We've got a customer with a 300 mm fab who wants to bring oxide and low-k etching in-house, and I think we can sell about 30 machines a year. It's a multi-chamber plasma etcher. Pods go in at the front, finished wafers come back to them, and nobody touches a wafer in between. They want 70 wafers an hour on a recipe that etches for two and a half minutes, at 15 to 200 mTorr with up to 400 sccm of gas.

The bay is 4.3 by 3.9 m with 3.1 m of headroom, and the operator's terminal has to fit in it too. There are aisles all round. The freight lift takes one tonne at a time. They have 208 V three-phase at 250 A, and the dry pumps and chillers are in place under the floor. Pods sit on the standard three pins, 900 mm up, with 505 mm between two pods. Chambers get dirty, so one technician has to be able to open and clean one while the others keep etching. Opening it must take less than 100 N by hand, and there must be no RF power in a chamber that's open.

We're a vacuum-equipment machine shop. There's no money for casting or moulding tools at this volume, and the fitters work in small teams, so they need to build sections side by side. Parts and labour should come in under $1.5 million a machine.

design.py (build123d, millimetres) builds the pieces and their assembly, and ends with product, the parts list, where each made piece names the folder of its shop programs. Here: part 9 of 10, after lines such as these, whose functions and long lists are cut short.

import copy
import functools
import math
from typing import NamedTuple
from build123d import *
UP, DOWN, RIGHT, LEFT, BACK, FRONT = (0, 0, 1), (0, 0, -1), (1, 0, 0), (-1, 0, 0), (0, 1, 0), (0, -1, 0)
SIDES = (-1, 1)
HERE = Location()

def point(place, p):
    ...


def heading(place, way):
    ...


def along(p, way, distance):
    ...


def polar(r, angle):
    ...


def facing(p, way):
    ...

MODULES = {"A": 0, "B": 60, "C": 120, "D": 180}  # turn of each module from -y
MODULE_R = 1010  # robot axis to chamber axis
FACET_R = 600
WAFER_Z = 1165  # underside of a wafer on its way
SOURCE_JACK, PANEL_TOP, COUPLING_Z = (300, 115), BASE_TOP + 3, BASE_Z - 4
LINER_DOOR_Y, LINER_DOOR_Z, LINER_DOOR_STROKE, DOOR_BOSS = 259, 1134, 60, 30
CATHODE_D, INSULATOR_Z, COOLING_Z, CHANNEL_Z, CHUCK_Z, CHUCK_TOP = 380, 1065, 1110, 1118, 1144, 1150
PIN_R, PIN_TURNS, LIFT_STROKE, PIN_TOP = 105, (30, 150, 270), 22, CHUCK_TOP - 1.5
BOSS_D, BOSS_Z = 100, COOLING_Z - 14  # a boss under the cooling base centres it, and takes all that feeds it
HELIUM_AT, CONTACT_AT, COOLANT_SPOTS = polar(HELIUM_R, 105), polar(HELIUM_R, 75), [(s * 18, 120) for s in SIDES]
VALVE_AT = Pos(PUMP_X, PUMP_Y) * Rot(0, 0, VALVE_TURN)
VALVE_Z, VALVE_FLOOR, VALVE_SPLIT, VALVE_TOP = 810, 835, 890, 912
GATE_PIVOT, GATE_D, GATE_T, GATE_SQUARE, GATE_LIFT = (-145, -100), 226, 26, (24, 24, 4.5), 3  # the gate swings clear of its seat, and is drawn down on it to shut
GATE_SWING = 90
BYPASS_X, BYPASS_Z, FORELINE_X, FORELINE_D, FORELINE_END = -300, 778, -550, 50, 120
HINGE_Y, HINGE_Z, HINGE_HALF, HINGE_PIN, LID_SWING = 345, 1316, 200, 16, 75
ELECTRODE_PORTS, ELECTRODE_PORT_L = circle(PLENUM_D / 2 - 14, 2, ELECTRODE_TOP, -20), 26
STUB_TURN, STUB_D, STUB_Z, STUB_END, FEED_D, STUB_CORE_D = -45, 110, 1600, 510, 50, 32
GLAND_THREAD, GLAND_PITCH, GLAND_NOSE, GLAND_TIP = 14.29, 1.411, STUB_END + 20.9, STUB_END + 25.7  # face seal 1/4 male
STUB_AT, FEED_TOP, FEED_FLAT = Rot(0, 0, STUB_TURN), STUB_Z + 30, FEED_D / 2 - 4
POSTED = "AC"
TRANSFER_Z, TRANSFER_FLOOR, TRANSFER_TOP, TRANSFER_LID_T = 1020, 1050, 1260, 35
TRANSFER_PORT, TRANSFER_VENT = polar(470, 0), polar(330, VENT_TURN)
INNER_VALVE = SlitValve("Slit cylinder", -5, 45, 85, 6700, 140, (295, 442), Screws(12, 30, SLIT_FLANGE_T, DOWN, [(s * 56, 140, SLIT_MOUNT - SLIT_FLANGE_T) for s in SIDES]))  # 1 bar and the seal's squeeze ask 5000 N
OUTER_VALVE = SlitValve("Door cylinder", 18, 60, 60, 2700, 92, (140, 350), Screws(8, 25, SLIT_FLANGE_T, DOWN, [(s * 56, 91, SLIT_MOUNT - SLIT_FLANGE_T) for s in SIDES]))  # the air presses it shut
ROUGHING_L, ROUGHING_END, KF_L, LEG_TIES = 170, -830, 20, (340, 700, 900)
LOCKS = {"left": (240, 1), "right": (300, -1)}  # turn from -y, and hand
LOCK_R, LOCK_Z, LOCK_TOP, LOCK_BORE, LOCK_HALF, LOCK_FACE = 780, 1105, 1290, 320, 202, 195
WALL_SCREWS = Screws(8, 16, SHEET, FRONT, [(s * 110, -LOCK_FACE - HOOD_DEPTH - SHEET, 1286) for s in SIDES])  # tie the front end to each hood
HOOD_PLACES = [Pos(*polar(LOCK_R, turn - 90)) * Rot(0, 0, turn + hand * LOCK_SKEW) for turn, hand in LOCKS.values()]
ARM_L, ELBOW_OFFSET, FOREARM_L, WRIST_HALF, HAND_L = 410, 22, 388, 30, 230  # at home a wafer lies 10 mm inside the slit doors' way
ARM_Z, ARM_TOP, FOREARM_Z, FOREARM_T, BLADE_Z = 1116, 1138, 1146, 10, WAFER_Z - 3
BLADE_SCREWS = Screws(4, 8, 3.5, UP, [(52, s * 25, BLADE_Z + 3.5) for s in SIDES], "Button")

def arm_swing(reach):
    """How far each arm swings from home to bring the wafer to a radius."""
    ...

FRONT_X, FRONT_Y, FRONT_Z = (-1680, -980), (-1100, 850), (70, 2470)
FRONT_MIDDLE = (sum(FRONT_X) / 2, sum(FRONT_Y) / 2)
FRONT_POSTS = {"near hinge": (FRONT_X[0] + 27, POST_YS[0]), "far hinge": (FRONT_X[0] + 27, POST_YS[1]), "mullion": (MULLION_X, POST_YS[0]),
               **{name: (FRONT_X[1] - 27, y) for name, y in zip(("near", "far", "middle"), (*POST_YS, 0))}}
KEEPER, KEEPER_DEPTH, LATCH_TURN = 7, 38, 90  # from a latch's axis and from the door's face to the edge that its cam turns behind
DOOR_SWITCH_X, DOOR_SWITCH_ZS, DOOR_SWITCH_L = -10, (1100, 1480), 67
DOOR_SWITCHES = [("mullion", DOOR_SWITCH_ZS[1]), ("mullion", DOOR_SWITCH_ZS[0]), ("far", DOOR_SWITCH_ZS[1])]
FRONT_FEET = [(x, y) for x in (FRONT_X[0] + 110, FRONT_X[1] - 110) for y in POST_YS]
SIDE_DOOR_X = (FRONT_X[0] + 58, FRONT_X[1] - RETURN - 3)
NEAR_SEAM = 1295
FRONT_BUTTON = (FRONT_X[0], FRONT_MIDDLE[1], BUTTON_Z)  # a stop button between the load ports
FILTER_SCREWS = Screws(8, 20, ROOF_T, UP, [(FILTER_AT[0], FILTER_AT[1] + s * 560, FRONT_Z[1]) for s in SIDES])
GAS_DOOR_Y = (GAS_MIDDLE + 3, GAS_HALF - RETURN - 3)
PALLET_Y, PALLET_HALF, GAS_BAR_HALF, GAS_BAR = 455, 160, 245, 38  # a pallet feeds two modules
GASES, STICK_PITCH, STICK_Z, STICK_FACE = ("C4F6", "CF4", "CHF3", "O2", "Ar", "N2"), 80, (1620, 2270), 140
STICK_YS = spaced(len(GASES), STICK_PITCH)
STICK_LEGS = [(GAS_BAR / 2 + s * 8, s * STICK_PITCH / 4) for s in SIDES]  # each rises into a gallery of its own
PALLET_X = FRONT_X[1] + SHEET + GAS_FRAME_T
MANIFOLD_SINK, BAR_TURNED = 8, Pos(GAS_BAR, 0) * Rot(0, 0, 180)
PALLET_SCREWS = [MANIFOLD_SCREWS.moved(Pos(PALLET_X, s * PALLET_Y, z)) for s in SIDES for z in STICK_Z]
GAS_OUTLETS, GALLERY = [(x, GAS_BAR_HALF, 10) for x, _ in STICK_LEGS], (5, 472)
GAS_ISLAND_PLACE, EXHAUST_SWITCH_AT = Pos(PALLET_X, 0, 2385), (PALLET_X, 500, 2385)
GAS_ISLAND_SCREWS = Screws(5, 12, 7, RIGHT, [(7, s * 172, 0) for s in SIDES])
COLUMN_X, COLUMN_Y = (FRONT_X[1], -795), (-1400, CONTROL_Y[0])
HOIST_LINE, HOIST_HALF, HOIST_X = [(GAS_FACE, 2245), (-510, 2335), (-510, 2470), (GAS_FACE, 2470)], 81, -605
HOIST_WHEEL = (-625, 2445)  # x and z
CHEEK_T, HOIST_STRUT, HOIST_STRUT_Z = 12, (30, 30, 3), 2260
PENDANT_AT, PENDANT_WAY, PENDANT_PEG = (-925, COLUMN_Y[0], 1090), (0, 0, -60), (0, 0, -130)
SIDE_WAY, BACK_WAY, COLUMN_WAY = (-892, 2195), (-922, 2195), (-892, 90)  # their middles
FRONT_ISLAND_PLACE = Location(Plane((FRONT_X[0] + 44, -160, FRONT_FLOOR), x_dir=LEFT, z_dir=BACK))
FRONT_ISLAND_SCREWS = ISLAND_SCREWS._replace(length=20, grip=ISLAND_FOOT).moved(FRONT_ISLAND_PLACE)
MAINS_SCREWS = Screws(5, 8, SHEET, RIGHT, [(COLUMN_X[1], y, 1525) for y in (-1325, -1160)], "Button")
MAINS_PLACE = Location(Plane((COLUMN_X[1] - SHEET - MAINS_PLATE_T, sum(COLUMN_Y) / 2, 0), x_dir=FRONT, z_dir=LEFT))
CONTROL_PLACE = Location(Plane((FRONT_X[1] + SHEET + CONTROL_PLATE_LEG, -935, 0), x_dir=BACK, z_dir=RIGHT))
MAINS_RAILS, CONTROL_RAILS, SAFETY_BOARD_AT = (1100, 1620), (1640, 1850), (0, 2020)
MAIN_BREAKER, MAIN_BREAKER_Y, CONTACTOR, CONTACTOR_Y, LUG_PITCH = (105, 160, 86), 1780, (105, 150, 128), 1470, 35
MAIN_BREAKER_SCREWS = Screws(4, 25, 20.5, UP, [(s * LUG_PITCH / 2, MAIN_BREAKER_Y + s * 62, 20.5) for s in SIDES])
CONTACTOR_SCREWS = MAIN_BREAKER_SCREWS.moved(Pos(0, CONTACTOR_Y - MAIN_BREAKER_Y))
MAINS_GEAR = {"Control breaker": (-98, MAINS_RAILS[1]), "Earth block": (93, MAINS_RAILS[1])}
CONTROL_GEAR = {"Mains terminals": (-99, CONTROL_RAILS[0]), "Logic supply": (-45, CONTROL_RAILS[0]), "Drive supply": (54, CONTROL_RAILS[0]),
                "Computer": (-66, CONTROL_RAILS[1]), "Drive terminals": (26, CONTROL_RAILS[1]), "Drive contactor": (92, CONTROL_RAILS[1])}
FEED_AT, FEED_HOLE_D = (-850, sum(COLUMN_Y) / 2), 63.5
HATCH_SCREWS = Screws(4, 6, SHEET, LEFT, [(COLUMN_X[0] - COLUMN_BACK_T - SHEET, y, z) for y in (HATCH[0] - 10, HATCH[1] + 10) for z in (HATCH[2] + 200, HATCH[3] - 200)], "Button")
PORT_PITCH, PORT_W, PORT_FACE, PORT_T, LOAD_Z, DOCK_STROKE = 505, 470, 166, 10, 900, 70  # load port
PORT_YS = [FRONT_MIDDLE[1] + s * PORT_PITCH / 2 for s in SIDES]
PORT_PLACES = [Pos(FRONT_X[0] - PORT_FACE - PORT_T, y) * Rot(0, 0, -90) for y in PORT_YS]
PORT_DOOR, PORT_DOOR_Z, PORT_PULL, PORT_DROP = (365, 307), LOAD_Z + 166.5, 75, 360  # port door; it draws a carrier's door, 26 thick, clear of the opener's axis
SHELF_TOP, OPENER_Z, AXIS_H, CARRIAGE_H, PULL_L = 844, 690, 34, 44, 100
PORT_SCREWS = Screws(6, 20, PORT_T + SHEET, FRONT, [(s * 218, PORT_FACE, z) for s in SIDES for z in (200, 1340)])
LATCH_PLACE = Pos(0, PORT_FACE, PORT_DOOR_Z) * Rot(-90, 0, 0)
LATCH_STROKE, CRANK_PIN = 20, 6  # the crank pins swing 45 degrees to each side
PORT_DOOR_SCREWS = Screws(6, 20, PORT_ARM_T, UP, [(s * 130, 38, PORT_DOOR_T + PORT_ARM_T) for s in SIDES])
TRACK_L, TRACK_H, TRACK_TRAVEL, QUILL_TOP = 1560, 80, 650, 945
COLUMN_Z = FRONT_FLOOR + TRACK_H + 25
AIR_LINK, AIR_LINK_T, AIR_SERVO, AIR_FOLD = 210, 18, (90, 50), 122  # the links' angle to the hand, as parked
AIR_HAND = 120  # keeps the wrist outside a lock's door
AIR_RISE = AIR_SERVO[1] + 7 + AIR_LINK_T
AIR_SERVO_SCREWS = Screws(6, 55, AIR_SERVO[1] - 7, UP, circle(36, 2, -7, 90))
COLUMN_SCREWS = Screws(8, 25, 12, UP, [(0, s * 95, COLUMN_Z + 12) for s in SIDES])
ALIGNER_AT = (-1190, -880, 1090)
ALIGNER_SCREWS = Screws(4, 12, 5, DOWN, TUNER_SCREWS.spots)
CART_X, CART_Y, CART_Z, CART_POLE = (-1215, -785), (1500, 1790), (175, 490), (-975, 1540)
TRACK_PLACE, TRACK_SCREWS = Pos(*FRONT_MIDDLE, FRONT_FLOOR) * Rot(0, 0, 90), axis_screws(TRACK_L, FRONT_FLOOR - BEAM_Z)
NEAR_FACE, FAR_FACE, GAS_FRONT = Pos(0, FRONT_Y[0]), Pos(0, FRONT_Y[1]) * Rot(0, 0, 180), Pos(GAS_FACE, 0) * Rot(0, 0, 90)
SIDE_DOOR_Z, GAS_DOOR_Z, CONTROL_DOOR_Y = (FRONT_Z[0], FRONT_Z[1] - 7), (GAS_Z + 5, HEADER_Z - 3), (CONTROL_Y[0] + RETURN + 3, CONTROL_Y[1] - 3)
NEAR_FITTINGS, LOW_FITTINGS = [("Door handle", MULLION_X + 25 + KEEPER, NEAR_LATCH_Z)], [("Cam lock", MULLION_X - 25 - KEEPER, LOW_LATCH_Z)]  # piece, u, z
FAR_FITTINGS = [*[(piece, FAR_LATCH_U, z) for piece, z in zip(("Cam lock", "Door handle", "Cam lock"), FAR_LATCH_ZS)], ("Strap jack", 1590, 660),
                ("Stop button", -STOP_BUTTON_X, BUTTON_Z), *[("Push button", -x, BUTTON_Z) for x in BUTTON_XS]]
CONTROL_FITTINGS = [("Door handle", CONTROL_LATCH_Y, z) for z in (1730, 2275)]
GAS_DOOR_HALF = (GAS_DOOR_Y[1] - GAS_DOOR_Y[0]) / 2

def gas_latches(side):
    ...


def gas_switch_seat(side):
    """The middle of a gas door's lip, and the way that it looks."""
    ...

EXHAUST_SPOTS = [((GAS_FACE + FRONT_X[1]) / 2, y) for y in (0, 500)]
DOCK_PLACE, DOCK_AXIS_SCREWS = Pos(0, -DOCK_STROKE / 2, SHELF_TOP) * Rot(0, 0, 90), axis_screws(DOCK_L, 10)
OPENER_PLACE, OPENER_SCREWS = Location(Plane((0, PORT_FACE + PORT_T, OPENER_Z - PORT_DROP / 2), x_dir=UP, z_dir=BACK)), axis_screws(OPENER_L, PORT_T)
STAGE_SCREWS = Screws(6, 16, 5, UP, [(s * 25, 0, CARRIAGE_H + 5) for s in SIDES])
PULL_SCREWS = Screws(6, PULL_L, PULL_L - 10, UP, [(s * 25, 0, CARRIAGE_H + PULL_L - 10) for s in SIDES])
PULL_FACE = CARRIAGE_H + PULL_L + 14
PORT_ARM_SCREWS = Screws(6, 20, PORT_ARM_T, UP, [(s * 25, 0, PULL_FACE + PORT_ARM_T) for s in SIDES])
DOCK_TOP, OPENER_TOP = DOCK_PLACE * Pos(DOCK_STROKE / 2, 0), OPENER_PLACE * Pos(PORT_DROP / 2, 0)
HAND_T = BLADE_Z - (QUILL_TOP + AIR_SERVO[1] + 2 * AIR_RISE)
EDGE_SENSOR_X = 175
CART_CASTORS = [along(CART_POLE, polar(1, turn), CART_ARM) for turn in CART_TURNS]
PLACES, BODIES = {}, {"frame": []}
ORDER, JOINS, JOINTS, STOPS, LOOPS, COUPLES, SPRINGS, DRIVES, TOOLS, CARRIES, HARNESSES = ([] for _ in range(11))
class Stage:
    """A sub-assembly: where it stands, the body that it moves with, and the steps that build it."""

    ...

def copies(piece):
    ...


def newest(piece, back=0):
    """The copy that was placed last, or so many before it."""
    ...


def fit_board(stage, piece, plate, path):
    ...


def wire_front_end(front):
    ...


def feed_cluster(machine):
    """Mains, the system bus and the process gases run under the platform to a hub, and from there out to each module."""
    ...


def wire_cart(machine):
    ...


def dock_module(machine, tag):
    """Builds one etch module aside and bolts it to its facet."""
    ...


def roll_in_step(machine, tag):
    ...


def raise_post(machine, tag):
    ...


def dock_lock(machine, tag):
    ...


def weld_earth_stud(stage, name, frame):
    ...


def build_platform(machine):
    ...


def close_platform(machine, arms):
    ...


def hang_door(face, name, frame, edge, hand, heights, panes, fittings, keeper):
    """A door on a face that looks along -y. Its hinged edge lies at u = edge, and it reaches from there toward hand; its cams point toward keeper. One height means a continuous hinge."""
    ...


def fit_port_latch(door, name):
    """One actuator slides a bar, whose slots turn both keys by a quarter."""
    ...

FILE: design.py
def fit_load_port(front, number, place):
    port = front.aside(f"port {number}", place)
    dock, drop, pull = [f"port {number} {move}" for move in ("dock", "drop", "pull")]
    plate = port.put("Port plate")
    port.put("Port apron", way=FRONT, weld=port.put("Port shelf", way=FRONT, weld=plate))
    slide = port.unit("Dock slide", "Dock carriage", DOCK_PLACE, FRONT, dock, path=[(0, 0, 60), (0, -500, 0)], output_place=Pos(DOCK_STROKE / 2, 0))
    port.screw(DOCK_AXIS_SCREWS.moved(DOCK_PLACE))
    table = port.shifted(body=dock)
    stage = table.put("Port stage", way=FRONT)
    table.screw(STAGE_SCREWS.moved(DOCK_TOP))
    axis = port.unit("Opener axis", "Opener carriage", OPENER_PLACE, BACK, drop, output_place=Pos(PORT_DROP / 2, 0))
    port.screw(OPENER_SCREWS.moved(OPENER_PLACE))
    opener = port.shifted(OPENER_TOP, drop)
    cylinder = opener.unit("Pull cylinder", "Pull yoke", body=pull)
    opener.screw(PULL_SCREWS)
    shutter = port.aside("door", body=pull)
    door = shutter.shifted(LATCH_PLACE)
    door.put("Port door")
    fit_port_latch(door, f"port {number} latch")
    shutter.put("Port arm", way=BACK)
    door.screw(PORT_DOOR_SCREWS)
    port.fit(shutter, BACK)
    opener.shifted(Rot(0, 0, 90), pull).screw(PORT_ARM_SCREWS)
    wall = front.shifted(place)
    wall.fit(port, FRONT)
    wall.screw(PORT_SCREWS)
    port.drive(dock, "slide", (0, 0, SHELF_TOP), FRONT, [0, DOCK_STROKE], slide, 170, 70)
    port.drive(drop, "slide", (0, PORT_FACE + AXIS_H, OPENER_Z), DOWN, [0, PORT_DROP], axis, 250, 200, 500, brake=True)
    JOINTS[-1]["after"] = {pull: PORT_PULL}
    port.drive(pull, "slide", (0, PORT_FACE + PULL_FACE, OPENER_Z), BACK, [0, PORT_PULL], cylinder, 270, 60, on=drop)
    TOOLS.append({"on": stage, "at": port.point((0, 0, LOAD_Z)), "payload_kg": 9})


def fit_air_robot(front):
    track = front.unit("Robot track", "Track carriage", TRACK_PLACE, body="air track", path=[(0, 0, 5), (0, 2000, 0)])
    front.screw(TRACK_SCREWS.moved(TRACK_PLACE))
    front.drive("air track", "slide", (*FRONT_MIDDLE, COLUMN_Z), BACK, [-TRACK_TRAVEL, TRACK_TRAVEL], track, 300, 1000, 900)
    robot = front.aside("air robot", Pos(*FRONT_MIDDLE), "air track")
    column = robot.unit("Robot column", "Robot quill", body="air lift")
    robot.drive("air lift", "slide", (0, 0, 600), UP, [-250, 50], column, 600, 300, 1800, brake=True)
    link = robot.shifted(Pos(0, 0, QUILL_TOP + AIR_SERVO[1]), "air lift")
    for name, piece, angle, span in (("air shoulder", "Air link", AIR_FOLD, [-170, 190]), ("air elbow", "Air link", -2 * AIR_FOLD, [0, 2 * AIR_FOLD]), ("air wrist", "Air hand", AIR_FOLD, [-170, 170])):
        servo = link.unit("Arm servo", "Arm servo output", body=name, output_place=Rot(0, 0, angle))
        link.screw(AIR_SERVO_SCREWS)
        link.drive(name, "hinge", (0, 0, 0), UP, span, servo, 6, 240, 18)
        hand = link.shifted(Rot(0, 0, angle), name)
        hand.put(piece, glue=servo[1])
        link = hand.shifted(Pos(AIR_LINK, 0, AIR_RISE))
    hand = hand.shifted(Pos(AIR_HAND, 0, HAND_T - BLADE_Z))
    TOOLS.append({"on": hand.put("Blade"), "at": hand.point((HAND_L, 0, WAFER_Z)), "payload_kg": 0.13})
    hand.screw(BLADE_SCREWS)
    front.fit(robot, path=[(0, 0, 5), (0, 1500, 0)])
    front.shifted(Pos(*FRONT_MIDDLE), "air track").screw(COLUMN_SCREWS, then=[(120, 0, 0), (0, 1500, 0)])


def fit_aligner(front):
    aligner = front.shifted(Pos(*ALIGNER_AT))
    out = [(0, -500, 0)]
    motor = aligner.unit("Stepper", "Stepper shaft", body="aligner", path=[(0, 0, -40), *out])
    aligner.screw(ALIGNER_SCREWS, then=[(0, 0, -70), *out])
    aligner.shifted(body="aligner").put("Aligner chuck", path=[(0, 0, 30), *out], press=motor[1])
    aligner.put("Edge sensor", Pos(EDGE_SENSOR_X, 0, 6), path=[(0, 0, 20), (-80, 0, 0), *out])
    aligner.drive("aligner", "hinge", (0, 0, 0), UP, None, motor, 0.6, 120, 1)


def weld_cabinets(front):
    """Gas cabinet, control cabinet and power column are welded up aside, and then to the front end's back."""
    cabinet = front.aside("cabinets")
    floor = cabinet.put("Cabinet floor")
    shell = cabinet.put("Gas cabinet", weld=floor)
    strut = cabinet.put("Hoist strut", way=RIGHT, weld=cabinet.put("Gas frame", travel=1000, weld=shell))
    control = cabinet.put("Control cabinet", way=FRONT, weld=[floor, shell])
    gear = cabinet.shifted(CONTROL_PLACE)
    gear.put("Rail", [Pos(0, y) for y in CONTROL_RAILS], weld=gear.put("Control plate", weld=control))
    column = cabinet.put("Power column", way=FRONT, weld=control)
    weld_earth_stud(cabinet, "column", column)
    roof = cabinet.put("Cabinet roof", weld=[shell, control, column])
    cabinet.put("Column back", way=LEFT, weld=column)
    cabinet.put("Exhaust stub", [Pos(*p, FRONT_Z[1]) for p in EXHAUST_SPOTS], weld=roof)
    header = cabinet.put("Gas header", GAS_FRONT, RIGHT, weld=roof)
    middle = cabinet.put("Gas middle panel", GAS_FRONT, RIGHT, weld=[floor, header, strut])
    bracket = cabinet.put("Hoist bracket", way=RIGHT, weld=[header, roof])
    cabinet.put("Hoist cheek", [Pos(0, s * (HOIST_HALF + CHEEK_T / 2)) for s in SIDES], RIGHT, weld=[bracket, header, middle])
    cabinet.put("Hoist socket", Pos(HOIST_X, 0, HOIST_LINE[-1][1]), weld=bracket)
    front.fit(cabinet, RIGHT)
    JOINS.extend([piece, newest("Back wall"), "weld"] for piece in (shell, control, roof))


def trim_cabinets(front):
    control, column = newest("Control cabinet"), newest("Power column")
    front.put("Hoist wheel", facing((HOIST_WHEEL[0], -HOIST_HALF - CHEEK_T, HOIST_WHEEL[1]), FRONT), FRONT)
    front.put("Middle pane", GAS_FRONT, path=[(-60, 0, 0), (0, 490, 0), (400, 0, 0)], glue=newest("Gas middle panel"))
    front.put("Feed gland", Pos(*FEED_AT, FRONT_Z[1]), snap=newest("Cabinet roof"))
    holster = front.put("Teach pendant", Pos(*PENDANT_AT) * Rot(90, 0, 0), FRONT, snap=column)
    front.put("Pendant lead", Pos(*PENDANT_AT), FRONT, glue=holster)  # it comes moulded into the pendant
    for place, wall in ((Pos(SIDE_WAY[0], COLUMN_Y[1], SIDE_WAY[1]), control), (Pos(COLUMN_WAY[0], COLUMN_Y[1], COLUMN_WAY[1]), column), (Pos(FRONT_X[1], *BACK_WAY) * Rot(0, 0, 90), control)):
        front.put("Edge guard", place, "wound", clamp=wall)  # a strip that is pressed on round the opening


def fit_gas_pallets(front):
    front.put("Exhaust switch", Location(Plane(EXHAUST_SWITCH_AT, x_dir=DOWN, z_dir=RIGHT)), path=[(20, 0, 0), (0, 0, -150), (500, 0, 0)])
    under_the_header = [(70, 0, 0), (0, 455, -150), (500, 0, 0)]
    front.put("Gas island", GAS_ISLAND_PLACE, path=under_the_header)
    front.screw(GAS_ISLAND_SCREWS.moved(GAS_ISLAND_PLACE), then=under_the_header)
    for tag, side in zip(("AB", "CD"), SIDES):
        wall = front.shifted(Pos(PALLET_X, side * PALLET_Y))
        pallet = wall.aside(f"gas pallet {tag}")
        inlet = pallet.put("Gas inlet bar", Pos(0, 0, STICK_Z[0]))
        sticks = pallet.put("Gas stick", [Pos(0, v) for v in STICK_YS], weld=inlet)
        pallet.put("Gas mixing bar", Pos(0, 0, STICK_Z[1]) * (BAR_TURNED if side > 0 else HERE), weld=sticks)
        wall.fit(pallet, RIGHT, 600)
    front.screw(*PALLET_SCREWS, then=[(600, 0, 0)])


def fit_switchgear(front):
    mains = front.aside("switchgear", MAINS_PLACE)
    branches, controls = mains.put("Rail", [Pos(0, y) for y in MAINS_RAILS], weld=mains.put("Mains plate"))
    mains.put("Main breaker", Pos(0, MAIN_BREAKER_Y))
    mains.put("Main contactor", Pos(0, CONTACTOR_Y))
    mains.screw(MAIN_BREAKER_SCREWS, CONTACTOR_SCREWS)
    mains.put("Branch breakers", Pos(0, MAINS_RAILS[0]), snap=branches)
    for piece, spot in MAINS_GEAR.items():
        mains.put(piece, Pos(*spot), snap=controls)
    front.fit(mains, LEFT)
    front.screw(MAINS_SCREWS)
    gear = front.shifted(CONTROL_PLACE)
    for piece, (x, y) in CONTROL_GEAR.items():
        gear.put(piece, Pos(x, y), snap=f"Rail-{CONTROL_RAILS.index(y) + 1}")
    fit_board(gear.shifted(Pos(*SAFETY_BOARD_AT)), "Safety board", newest("Control plate"), [(0, 0, 400)])


def hang_doors(front):
    for side, hand in zip(SIDES, ("left", "right")):
        at, out = gas_switch_seat(side)
        front.put("Gas door switch", facing(at, out), out, snap=newest("Gas cabinet"))
        face = front.shifted(GAS_FRONT * Pos(side * sum(GAS_DOOR_Y) / 2, 0))
        hang_door(face, f"{hand} gas door", newest("Gas middle panel"), -side * GAS_DOOR_HALF, side, (1600, 2275), ["Gas pane"], gas_latches(side), side)
    hang_door(front.shifted(GAS_FRONT), "control door", newest("Gas cabinet"), CONTROL_DOOR_Y[1], -1, (1590, 2410), ["Control pane"], CONTROL_FITTINGS, -1)
    wall = newest("Front wall")
    hang_door(front.shifted(NEAR_FACE), "low door", wall, SIDE_DOOR_X[0], 1, [(SIDE_DOOR_Z[0] + NEAR_SEAM) / 2], [], LOW_FITTINGS, 1)
    hang_door(front.shifted(FAR_FACE), "far door", wall, -SIDE_DOOR_X[0], -1, (500, 2380), ["Far pane", "Far gauge pane"], FAR_FITTINGS, -1)


def dock_front_end(machine):
    front = machine.aside("front end")
    floor = front.put("Front floor")
    weld_earth_stud(front, "front end", floor)
    posts = front.put("Front post", [Pos(*p) for p in FRONT_POSTS.values()], weld=floor)
    front.put("Front roof", weld=posts)
    back = front.put("Back wall", way=RIGHT, weld=posts[3:])
    front.put("Aligner shelf", Pos(*ALIGNER_AT), LEFT, 900, weld=back)
    face = front.aside("face")
    face.put("Port frame", way=RIGHT, weld=face.put("Front wall", weld=posts[:2]))
    front.fit(face, LEFT)
    weld_cabinets(front)  # the frame's last welds but for the door hinges; it is painted before anything is fitted
    front.put("Tall foot", [Pos(*p) for p in FRONT_FEET], DOWN)
    fit_aligner(front)
    by_the_far_door = (0, 2100, 0)
    for name, z in DOOR_SWITCHES:
        x, y = FRONT_POSTS[name]
        inward = BACK if y < 0 else FRONT
        front.put("Door switch", facing(along((x + DOOR_SWITCH_X, y, z), inward, 25), inward), path=[along((0, 0, 0), inward, 100), (-150, 0, 0), by_the_far_door])
    front.put("Fan filter", path=[(26, 0, -5), by_the_far_door])
    front.screw(FILTER_SCREWS)
    front.put("Valve island", FRONT_ISLAND_PLACE, path=[(150, 0, 5), by_the_far_door])
    front.screw(FRONT_ISLAND_SCREWS, then=[(150, 0, 100), by_the_far_door])
    front.put("Stop button", facing(FRONT_BUTTON, LEFT), LEFT, 60, snap=newest("Front wall"))
    fit_air_robot(front)
    for number, place in enumerate(PORT_PLACES, 1):
        fit_load_port(front, number, place)
    for build in (trim_cabinets, fit_gas_pallets, fit_switchgear, hang_doors, wire_front_end):
        build(front)
    machine.fit(front, LEFT, 800)
    machine.screw(*[WALL_SCREWS.moved(place) for place in HOOD_PLACES], then=[(-120, 0, 150), (0, -2000, 0)])
    hang_door(machine.shifted(NEAR_FACE), "near door", newest("Front wall"), SIDE_DOOR_X[0], 1, [(NEAR_SEAM + SIDE_DOOR_Z[1]) / 2], ["Near pane"], NEAR_FITTINGS, -1)
    feed_cluster(machine)
    machine.put("Mains cover", way=LEFT)
    machine.screw(HATCH_SCREWS)


def park_cart(machine):
    cart = machine.aside("cart")
    floor = cart.put("Cart floor")
    pole = cart.shifted(Pos(*CART_POLE))
    tube = pole.put("Cart pole", weld=floor)
    hood = cart.put("Cart hood", travel=1300, weld=[floor, cart.put("Cart wall", weld=floor)])
    cart.put("Cart flap", weld=hood)
    cart.put("Cart plate", way=BACK, weld=hood)
    cart.put("Cart castor", [Pos(*p, CART_Z[0] - 15) * Rot(0, 0, swivel) for p, swivel in zip(CART_CASTORS, (-80, -150, -90, 180, -90))], DOWN)
    for piece in ("Terminal supply", "Cart handle", "Keyboard", "Monitor"):
        pole.put(piece, travel=900, clamp=tube)
    pole.put("Pole cap", press=tube)
    machine.fit(cart, BACK)
    wire_cart(machine)
    return [name for step in cart.steps for name in step["put"]]

def build_machine():
    machine = Stage(HERE, ORDER)
    arms = build_platform(machine)
    for tag in LOCKS:
        dock_lock(machine, tag)
    for tag in MODULES:
        dock_module(machine, tag)
    close_platform(machine, arms)
    for tag in POSTED:
        raise_post(machine, tag)
    dock_front_end(machine)
    for tag in MODULES:
        roll_in_step(machine, tag)
    return park_cart(machine)


def wafer_cycle():
    """Chambers etch; the empty blade clears chamber A and the other brings it a wafer, while the air robot serves a lock; then chamber B is sealed from its pump, and it and a gas door open for service."""
    swing = arm_swing(MODULE_R)
    lock_x, lock_y = polar(LOCK_R, LOCKS["left"][0] - 90)
    unfold = round(AIR_FOLD - math.degrees(math.acos((lock_x - FRONT_MIDDLE[0] - AIR_HAND - HAND_L) / (2 * AIR_LINK))), 2)
    etching = {f"{axis} {tag}": value for tag in MODULES for axis, value in (("throttle", 65), ("tune", 360), ("load", -360))}

    def air_arm(angle):
        return {"air shoulder": -angle, "air elbow": 2 * angle, "air wrist": -angle}

    return [
        {"move": {**etching, "aligner": 360, "port 1 latch": LATCH_STROKE, "port 2 dock": DOCK_STROKE, "air track": round(lock_y - FRONT_MIDDLE[1])}, "seconds": 0.8},
        {"move": {"slit A": INNER_VALVE.stroke, "liner door A": LINER_DOOR_STROKE, "pins A": LIFT_STROKE, "port 1 pull": PORT_PULL, "left lock door": OUTER_VALVE.stroke}, "seconds": 0.6},
        {"move": {"robot turn": -swing, "robot reach": 2 * swing, **air_arm(unfold), "left lock lift": LIFT_STROKE, "port 1 drop": PORT_DROP}, "seconds": 0.8},
        {"move": {"robot turn": 0, "robot reach": 0, **air_arm(0), "pins A": 0}, "seconds": 0.7},
        {"move": {"robot turn": 180, "left lock door": 0, "throttle B": GATE_SWING, "air track": PORT_YS[0] - FRONT_MIDDLE[1]}, "seconds": 0.7},
        {"move": {"robot turn": 180 + swing, "robot reach": -2 * swing, "air lift": -40, "gate seal B": GATE_LIFT, "left gas door latch 1": LATCH_TURN, "left gas door latch 2": LATCH_TURN}, "seconds": 0.8},
        {"move": {"lid B": LID_SWING, "left gas door": 80}, "seconds": 1.6},
    ]


def specification():
    module, port = Pos(0, -MODULE_R), PORT_PLACES[0]
    valve, lock = module * VALVE_AT, Rot(0, 0, LOCKS["left"][0])
    facet, (leg_x, leg_y) = (0, -FACET_R, WAFER_Z), STICK_LEGS[0]

    def flow(medium, bar, place, mouths, bore):
        return {"of": medium, "bar": bar, "in": point(place, mouths[0]), "out": point(place, mouths[1]), "bore": bore}

    def all_of(*pieces):
        return [f"{piece}-{k + 1}" for piece in pieces for k in range(len(PLACES[piece]))]

    return {
        "size": [3870, 3520, 2730],  # with load ports, cart and hoist socket
        "grams": 4_300_000,
        "volts": 208, "watts": 60_000, "wafer": 300, "mbar": 1e-5, "bake_c": 80, "range_c": [-10, 60],
        "vacuum": all_of("Chamber body", "Valve housing", "Transfer body", "Left lock", "Right lock"),
        "wetted": all_of("Showerhead", "Isolating ring", "Upper liner", "Front liner", "Lower liner", "Liner door", "Chuck", "Edge ring", "Cover ring"),
        "meets": ["CF4 plasma", "O2 plasma"],
        "flows": [
            flow("fluorinated coolant", 4, module, [(*p, BOSS_Z + 2) for p in COOLANT_SPOTS[::-1]], 6),
            flow("water", 4, module, [along(p, DOWN, 2) for p in ELECTRODE_PORTS], 5),
            flow(GASES[0], 1, Pos(PALLET_X, -PALLET_Y, STICK_Z[1]), [(leg_x, STICK_YS[0] + leg_y, -8), along(GAS_OUTLETS[0], FRONT, 2)], 4),
        ],
        "mates": [
            ["Chamber body-1", "slit 300", facet, BACK],
            ["Left lock-1", "slit 300", point(lock, facet), heading(lock, BACK)],
            ["Valve housing-1", "ISO-F200 flange", point(valve, (0, 0, VALVE_Z)), DOWN],
            ["Foreline flange-1", "KF50 flange", point(valve, (FORELINE_X, 0, FORELINE_END - KF_L)), DOWN],
            ["Roughing pipe-1", "KF40 flange", (*TRANSFER_PORT, TRANSFER_Z + ROUGHING_END - KF_L), DOWN],
            ["Facility panel-1", "7-16 jack", point(module, (*SOURCE_JACK, COUPLING_Z)), DOWN],
            ["Stub core-1", "face seal 1/4 male", point(module * STUB_AT, (GLAND_TIP, 0, STUB_Z)), heading(STUB_AT, RIGHT)],
            ["Chuck-1", "wafer chuck 300", point(module, (0, 0, CHUCK_TOP)), UP],
            ["Edge ring-1", "wafer pocket 300", point(module, (0, 0, CHUCK_TOP - 0.2)), UP],
            ["Port stage-1", "load port", point(port, (0, 0, LOAD_Z)), UP],
            ["Port door-1", "port door", point(port, (0, PORT_FACE, PORT_DOOR_Z)), LEFT],
        ],
    }


if __name__ == "__main__":
    cart = build_machine()
    assembly = Compound(children=[
        *copies("Platform base"),  # Platform base
        *copies("Platform leg"),  # Platform leg
        *copies("Platform top"),  # Platform top
        *copies("Earth stud"),  # Earth stud
        *copies("Tall foot"),  # Tall foot
        *copies("Platform island"),  # Platform island
        *copies("Cap screw M6x25"),  # Cap screw M6x25
        *copies("Transfer body"),  # Transfer body
        *copies("Cap screw M12x30"),  # Cap screw M12x30
        *copies("Roughing valve"),  # Roughing valve
        *copies("Roughing pipe"),  # Roughing pipe
        *copies("Cap screw M6x20"),  # Cap screw M6x20
        *copies("Vent valve"),  # Vent valve
        *copies("Servo plate"),  # Servo plate
        *copies("Turn servo"),  # Turn servo
        *copies("Turn servo output"),  # Turn servo output
        *copies("Cap screw M8x90"),  # Cap screw M8x90
        *copies("Reach servo"),  # Reach servo
        *copies("Reach servo output"),  # Reach servo output
        *copies("Lower rotor"),  # Lower rotor
        *copies("Lower drive magnets"),  # Lower drive magnets
        *copies("Reach shaft"),  # Reach shaft
        *copies("Upper rotor"),  # Upper rotor
        *copies("Upper drive magnets"),  # Upper drive magnets
        *copies("Robot can"),  # Robot can
        *copies("Seal 215x5.3"),  # Seal 215x5.3
        *copies("Cap screw M8x45"),  # Cap screw M8x45
        *copies("Lower ring"),  # Lower ring
        *copies("Lower ring magnets"),  # Lower ring magnets
        *copies("Ring bearing inner"),  # Ring bearing inner
        *copies("Ring bearing outer"),  # Ring bearing outer
        *copies("Robot arm"),  # Robot arm
        *copies("Cap screw M8x25"),  # Cap screw M8x25
        *copies("Upper ring"),  # Upper ring
        *copies("Upper ring magnets"),  # Upper ring magnets
        *copies("Left lock"),  # Left lock
        *copies("Lift gland"),  # Lift gland
        *copies("Lift bellows"),  # Lift bellows
        *copies("Lift stem"),  # Lift stem
        *copies("Seal 26x3"),  # Seal 26x3
        *copies("Lift sleeve"),  # Lift sleeve
        *copies("Lift cylinder"),  # Lift cylinder
        *copies("Lift cylinder rod"),  # Lift cylinder rod
        *copies("Lock lifter"),  # Lock lifter
        *copies("Cap screw M6x140"),  # Cap screw M6x140
        *copies("Lock pane"),  # Lock pane
        *copies("Door hood"),  # Door hood
        *copies("Cap screw M8x110"),  # Cap screw M8x110
        *copies("Slit door"),  # Slit door
        *copies("Slit seal"),  # Slit seal
        *copies("Door cylinder"),  # Door cylinder
        *copies("Door cylinder rod"),  # Door cylinder rod
        *copies("Seal 332x5.3"),  # Seal 332x5.3
        *copies("Lock lid"),  # Lock lid
        *copies("Dock seal"),  # Dock seal
        *copies("Cap screw M8x60"),  # Cap screw M8x60
        *copies("Right lock"),  # Right lock
        *copies("Module base"),  # Module base
        *copies("Front beam"),  # Front beam
        *copies("Spine beam"),  # Spine beam
        *copies("Foot socket"),  # Foot socket
        *copies("Upright"),  # Upright
        *copies("Power plate"),  # Power plate
        *copies("Cable tray"),  # Cable tray
        *copies("Facility panel"),  # Facility panel
        *copies("Top plate"),  # Top plate
        *copies("Frame castor"),  # Frame castor
        *copies("Levelling castor"),  # Levelling castor
        *copies("Levelling foot"),  # Levelling foot
        *copies("Floor plate"),  # Floor plate
        *copies("Chamber body"),  # Chamber body
        *copies("Cathode insulator"),  # Cathode insulator
        *copies("Lift spider"),  # Lift spider
        *copies("Cap screw M6x150"),  # Cap screw M6x150
        *copies("Lift pin"),  # Lift pin
        *copies("Seal 106x3"),  # Seal 106x3
        *copies("Cooling base"),  # Cooling base
        *copies("Cooling plate"),  # Cooling plate
        *copies("Chuck base"),  # Chuck base
        *copies("Chuck electrode"),  # Chuck electrode
        *copies("Chuck"),  # Chuck
        *copies("Chuck contact"),  # Chuck contact
        *copies("Seal 350x5.3"),  # Seal 350x5.3
        *copies("Cap screw M8x100"),  # Cap screw M8x100
        *copies("Lower liner"),  # Lower liner
        *copies("Confinement magnet"),  # Confinement magnet
        *copies("Cover ring"),  # Cover ring
        *copies("Edge ring"),  # Edge ring
        *copies("Upper liner"),  # Upper liner
        *copies("Front liner"),  # Front liner
        *copies("Seal 586x5.3"),  # Seal 586x5.3
        *copies("Liner cylinder"),  # Liner cylinder
        *copies("Liner cylinder rod"),  # Liner cylinder rod
        *copies("Liner door"),  # Liner door
        *copies("Cap screw M6x110"),  # Cap screw M6x110
        *copies("Valve housing"),  # Valve housing
        *copies("Pump ring"),  # Pump ring
        *copies("Turbopump"),  # Turbopump
        *copies("Cap screw M10x35"),  # Cap screw M10x35
        *copies("Throttle drive"),  # Throttle drive
        *copies("Throttle quill"),  # Throttle quill
        *copies("Throttle shaft"),  # Throttle shaft
        *copies("Seal 47x3"),  # Seal 47x3
        *copies("Valve gate"),  # Valve gate
        *copies("Seal 205x5.3"),  # Seal 205x5.3
        *copies("Valve seal"),  # Valve seal
        *copies("Valve cover"),  # Valve cover
        *copies("Pump spool"),  # Pump spool
        *copies("Foreline"),  # Foreline
        *copies("Foreline flange"),  # Foreline flange
        *copies("Foreline branch"),  # Foreline branch
        *copies("Foreline valve"),  # Foreline valve
        *copies("Bypass valve"),  # Bypass valve
        *copies("Bypass tube"),  # Bypass tube
        *copies("Bypass block"),  # Bypass block
        *copies("Seal 46x3"),  # Seal 46x3
        *copies("Outlet ring"),  # Outlet ring
        *copies("Cap screw M6x80"),  # Cap screw M6x80
        *copies("Outlet clamp jaw"),  # Outlet clamp jaw
        *copies("Hex screw M16x45"),  # Hex screw M16x45
        *copies("Port jacket"),  # Port jacket
        *copies("Bonnet jacket"),  # Bonnet jacket
        *copies("Match chassis"),  # Match chassis
        *copies("Match bulkhead"),  # Match bulkhead
        *copies("Lid conduit"),  # Lid conduit
        *copies("Feed duct"),  # Feed duct
        *copies("Match coil"),  # Match coil
        *copies("Vacuum capacitor"),  # Vacuum capacitor
        *copies("Capacitor screw"),  # Capacitor screw
        *copies("Match fan"),  # Match fan
        *copies("Stepper"),  # Stepper
        *copies("Stepper shaft"),  # Stepper shaft
        *copies("Cap screw M4x25"),  # Cap screw M4x25
        *copies("Cover switch"),  # Cover switch
        *copies("Match jack"),  # Match jack
        *copies("Match hanger"),  # Match hanger
        *copies("Bias rod"),  # Bias rod
        *copies("Bias strap"),  # Bias strap
        *copies("Button screw M6x12"),  # Button screw M6x12
        *copies("Match cover"),  # Match cover
        *copies("Button screw M5x10"),  # Button screw M5x10
        *copies("Side coil"),  # Side coil
        *copies("Viewport"),  # Viewport
        *copies("Side cover"),  # Side cover
        *copies("Button screw M5x16"),  # Button screw M5x16
        *copies("Front cover"),  # Front cover
        *copies("Cover top"),  # Cover top
        *copies("Button screw M5x8"),  # Button screw M5x8
        *copies("Pressure gauge"),  # Pressure gauge
        *copies("Lid plate"),  # Lid plate
        *copies("Lid neck"),  # Lid neck
        *copies("Seal 445x5.3"),  # Seal 445x5.3
        *copies("Isolating ring"),  # Isolating ring
        *copies("Top electrode"),  # Top electrode
        *copies("Electrode cap"),  # Electrode cap
        *copies("Source feed"),  # Source feed
        *copies("Showerhead"),  # Showerhead
        *copies("Seal 405x5.3"),  # Seal 405x5.3
        *copies("Clamp ring"),  # Clamp ring
        *copies("Seal 15x3"),  # Seal 15x3
        *copies("Drum top"),  # Drum top
        *copies("Drum shell"),  # Drum shell
        *copies("Source hub"),  # Source hub
        *copies("Stub tube"),  # Stub tube
        *copies("Stub short"),  # Stub short
        *copies("Outer ring coil"),  # Outer ring coil
        *copies("Inner ring coil"),  # Inner ring coil
        *copies("Cap screw M8x180"),  # Cap screw M8x180
        *copies("Stub core"),  # Stub core
        *copies("Stub tap"),  # Stub tap
        *copies("Source box"),  # Source box
        *copies("Endpoint detector"),  # Endpoint detector
        *copies("Seal 11x3"),  # Seal 11x3
        *copies("Lid coupling"),  # Lid coupling
        *copies("Lid switch"),  # Lid switch
        *copies("Hose block"),  # Hose block
        *copies("Final valve"),  # Final valve
        *copies("Twin hose"),  # Twin hose
        *copies("Hinge bridge"),  # Hinge bridge
        *copies("Cap screw M12x45"),  # Cap screw M12x45
        *copies("Hinge pin"),  # Hinge pin
        *copies("Gas spring"),  # Gas spring
        *copies("Strut screw"),  # Strut screw
        *copies("Locking gas spring"),  # Locking gas spring
        *copies("Water manifold"),  # Water manifold
        *copies("Valve island"),  # Valve island
        *copies("Cap screw M6x90"),  # Cap screw M6x90
        *copies("Flow switch"),  # Flow switch
        *copies("Bias generator"),  # Bias generator
        *copies("Pump controller"),  # Pump controller
        *copies("Helium unit"),  # Helium unit
        *copies("Chuck supply"),  # Chuck supply
        *copies("Breaker block"),  # Breaker block
        *copies("Board tray"),  # Board tray
        *copies("Control board"),  # Control board
        *copies("Source box cover"),  # Source box cover
        *copies("Button screw M3x6"),  # Button screw M3x6
        *copies("Slit cylinder"),  # Slit cylinder
        *copies("Slit cylinder rod"),  # Slit cylinder rod
        *copies("Wrist plate"),  # Wrist plate
        *copies("Blade"),  # Blade
        *copies("Button screw M4x8"),  # Button screw M4x8
        *copies("Left forearm"),  # Left forearm
        *copies("Pivot bearing inner"),  # Pivot bearing inner
        *copies("Pivot bearing outer"),  # Pivot bearing outer
        *copies("Right forearm"),  # Right forearm
        *copies("Wafer"),  # Wafer
        *copies("Transfer seal"),  # Transfer seal
        *copies("Transfer lid"),  # Transfer lid
        *copies("Cap screw M10x50"),  # Cap screw M10x50
        *copies("Post foot"),  # Post foot
        *copies("Post stand"),  # Post stand
        *copies("Post shoe"),  # Post shoe
        *copies("Post"),  # Post
        *copies("Riser clamp"),  # Riser clamp
        *copies("Post arm"),  # Post arm
        *copies("Coolant riser"),  # Coolant riser
        *copies("Stop button"),  # Stop button
        *copies("Cap screw M10x30"),  # Cap screw M10x30
        *copies("Front floor"),  # Front floor
        *copies("Front post"),  # Front post
        *copies("Front roof"),  # Front roof
        *copies("Back wall"),  # Back wall
        *copies("Aligner shelf"),  # Aligner shelf
        *copies("Front wall"),  # Front wall
        *copies("Port frame"),  # Port frame
        *copies("Cabinet floor"),  # Cabinet floor
        *copies("Gas cabinet"),  # Gas cabinet
        *copies("Gas frame"),  # Gas frame
        *copies("Hoist strut"),  # Hoist strut
        *copies("Control cabinet"),  # Control cabinet
        *copies("Control plate"),  # Control plate
        *copies("Rail"),  # Rail
        *copies("Power column"),  # Power column
        *copies("Cabinet roof"),  # Cabinet roof
        *copies("Column back"),  # Column back
        *copies("Exhaust stub"),  # Exhaust stub
        *copies("Gas header"),  # Gas header
        *copies("Gas middle panel"),  # Gas middle panel
        *copies("Hoist bracket"),  # Hoist bracket
        *copies("Hoist cheek"),  # Hoist cheek
        *copies("Hoist socket"),  # Hoist socket
        *copies("Cap screw M4x12"),  # Cap screw M4x12
        *copies("Aligner chuck"),  # Aligner chuck
        *copies("Edge sensor"),  # Edge sensor
        *copies("Door switch"),  # Door switch
        *copies("Fan filter"),  # Fan filter
        *copies("Cap screw M8x20"),  # Cap screw M8x20
        *copies("Robot track"),  # Robot track
        *copies("Track carriage"),  # Track carriage
        *copies("Robot column"),  # Robot column
        *copies("Robot quill"),  # Robot quill
        *copies("Arm servo"),  # Arm servo
        *copies("Arm servo output"),  # Arm servo output
        *copies("Cap screw M6x55"),  # Cap screw M6x55
        *copies("Air link"),  # Air link
        *copies("Air hand"),  # Air hand
        *copies("Port plate"),  # Port plate
        *copies("Port shelf"),  # Port shelf
        *copies("Port apron"),  # Port apron
        *copies("Dock slide"),  # Dock slide
        *copies("Dock carriage"),  # Dock carriage
        *copies("Port stage"),  # Port stage
        *copies("Cap screw M6x16"),  # Cap screw M6x16
        *copies("Opener axis"),  # Opener axis
        *copies("Opener carriage"),  # Opener carriage
        *copies("Pull cylinder"),  # Pull cylinder
        *copies("Pull yoke"),  # Pull yoke
        *copies("Cap screw M6x100"),  # Cap screw M6x100
        *copies("Port door"),  # Port door
        *copies("Latch key"),  # Latch key
        *copies("Latch drive"),  # Latch drive
        *copies("Latch rod"),  # Latch rod
        *copies("Latch bar"),  # Latch bar
        *copies("Port arm"),  # Port arm
        *copies("Hoist wheel"),  # Hoist wheel
        *copies("Middle pane"),  # Middle pane
        *copies("Feed gland"),  # Feed gland
        *copies("Teach pendant"),  # Teach pendant
        *copies("Pendant lead"),  # Pendant lead
        *copies("Edge guard"),  # Edge guard
        *copies("Exhaust switch"),  # Exhaust switch
        *copies("Gas island"),  # Gas island
        *copies("Cap screw M5x12"),  # Cap screw M5x12
        *copies("Gas inlet bar"),  # Gas inlet bar
        *copies("Gas stick"),  # Gas stick
        *copies("Gas mixing bar"),  # Gas mixing bar
        *copies("Cap screw M5x35"),  # Cap screw M5x35
        *copies("Mains plate"),  # Mains plate
        *copies("Main breaker"),  # Main breaker
        *copies("Main contactor"),  # Main contactor
        *copies("Branch breakers"),  # Branch breakers
        *copies("Control breaker"),  # Control breaker
        *copies("Earth block"),  # Earth block
        *copies("Mains terminals"),  # Mains terminals
        *copies("Logic supply"),  # Logic supply
        *copies("Drive supply"),  # Drive supply
        *copies("Computer"),  # Computer
        *copies("Drive terminals"),  # Drive terminals
        *copies("Drive contactor"),  # Drive contactor
        *copies("Safety board"),  # Safety board
        *copies("Gas door switch"),  # Gas door switch
        *copies("Left gas door"),  # Left gas door
        *copies("Frame leaf"),  # Frame leaf
        *copies("Door leaf"),  # Door leaf
        *copies("Gas pane"),  # Gas pane
        *copies("Wing latch"),  # Wing latch
        *copies("Right gas door"),  # Right gas door
        *copies("Control door"),  # Control door
        *copies("Control pane"),  # Control pane
        *copies("Door handle"),  # Door handle
        *copies("Low door"),  # Low door
        *copies("Long frame leaf"),  # Long frame leaf
        *copies("Long door leaf"),  # Long door leaf
        *copies("Cam lock"),  # Cam lock
        *copies("Far door"),  # Far door
        *copies("Far pane"),  # Far pane
        *copies("Far gauge pane"),  # Far gauge pane
        *copies("Strap jack"),  # Strap jack
        *copies("Push button"),  # Push button
        *copies("Cap screw M8x16"),  # Cap screw M8x16
        *copies("Near door"),  # Near door
        *copies("Near pane"),  # Near pane
        *copies("Mains cover"),  # Mains cover
        *copies("Button screw M4x6"),  # Button screw M4x6
        *copies("Step skin"),  # Step skin
        *copies("Front hoop"),  # Front hoop
        *copies("Rear hoop"),  # Rear hoop
        *copies("Hoop brace"),  # Hoop brace
        *copies("Wide pane"),  # Wide pane
        *copies("Narrow pane"),  # Narrow pane
        *copies("Step deck"),  # Step deck
        *copies("Button screw M6x35"),  # Button screw M6x35
        *copies("Step castor"),  # Step castor
        *copies("Cart floor"),  # Cart floor
        *copies("Cart pole"),  # Cart pole
        *copies("Cart wall"),  # Cart wall
        *copies("Cart hood"),  # Cart hood
        *copies("Cart flap"),  # Cart flap
        *copies("Cart plate"),  # Cart plate
        *copies("Cart castor"),  # Cart castor
        *copies("Terminal supply"),  # Terminal supply
        *copies("Cart handle"),  # Cart handle
        *copies("Keyboard"),  # Keyboard
        *copies("Monitor"),  # Monitor
        *copies("Pole cap"),  # Pole cap
    ])
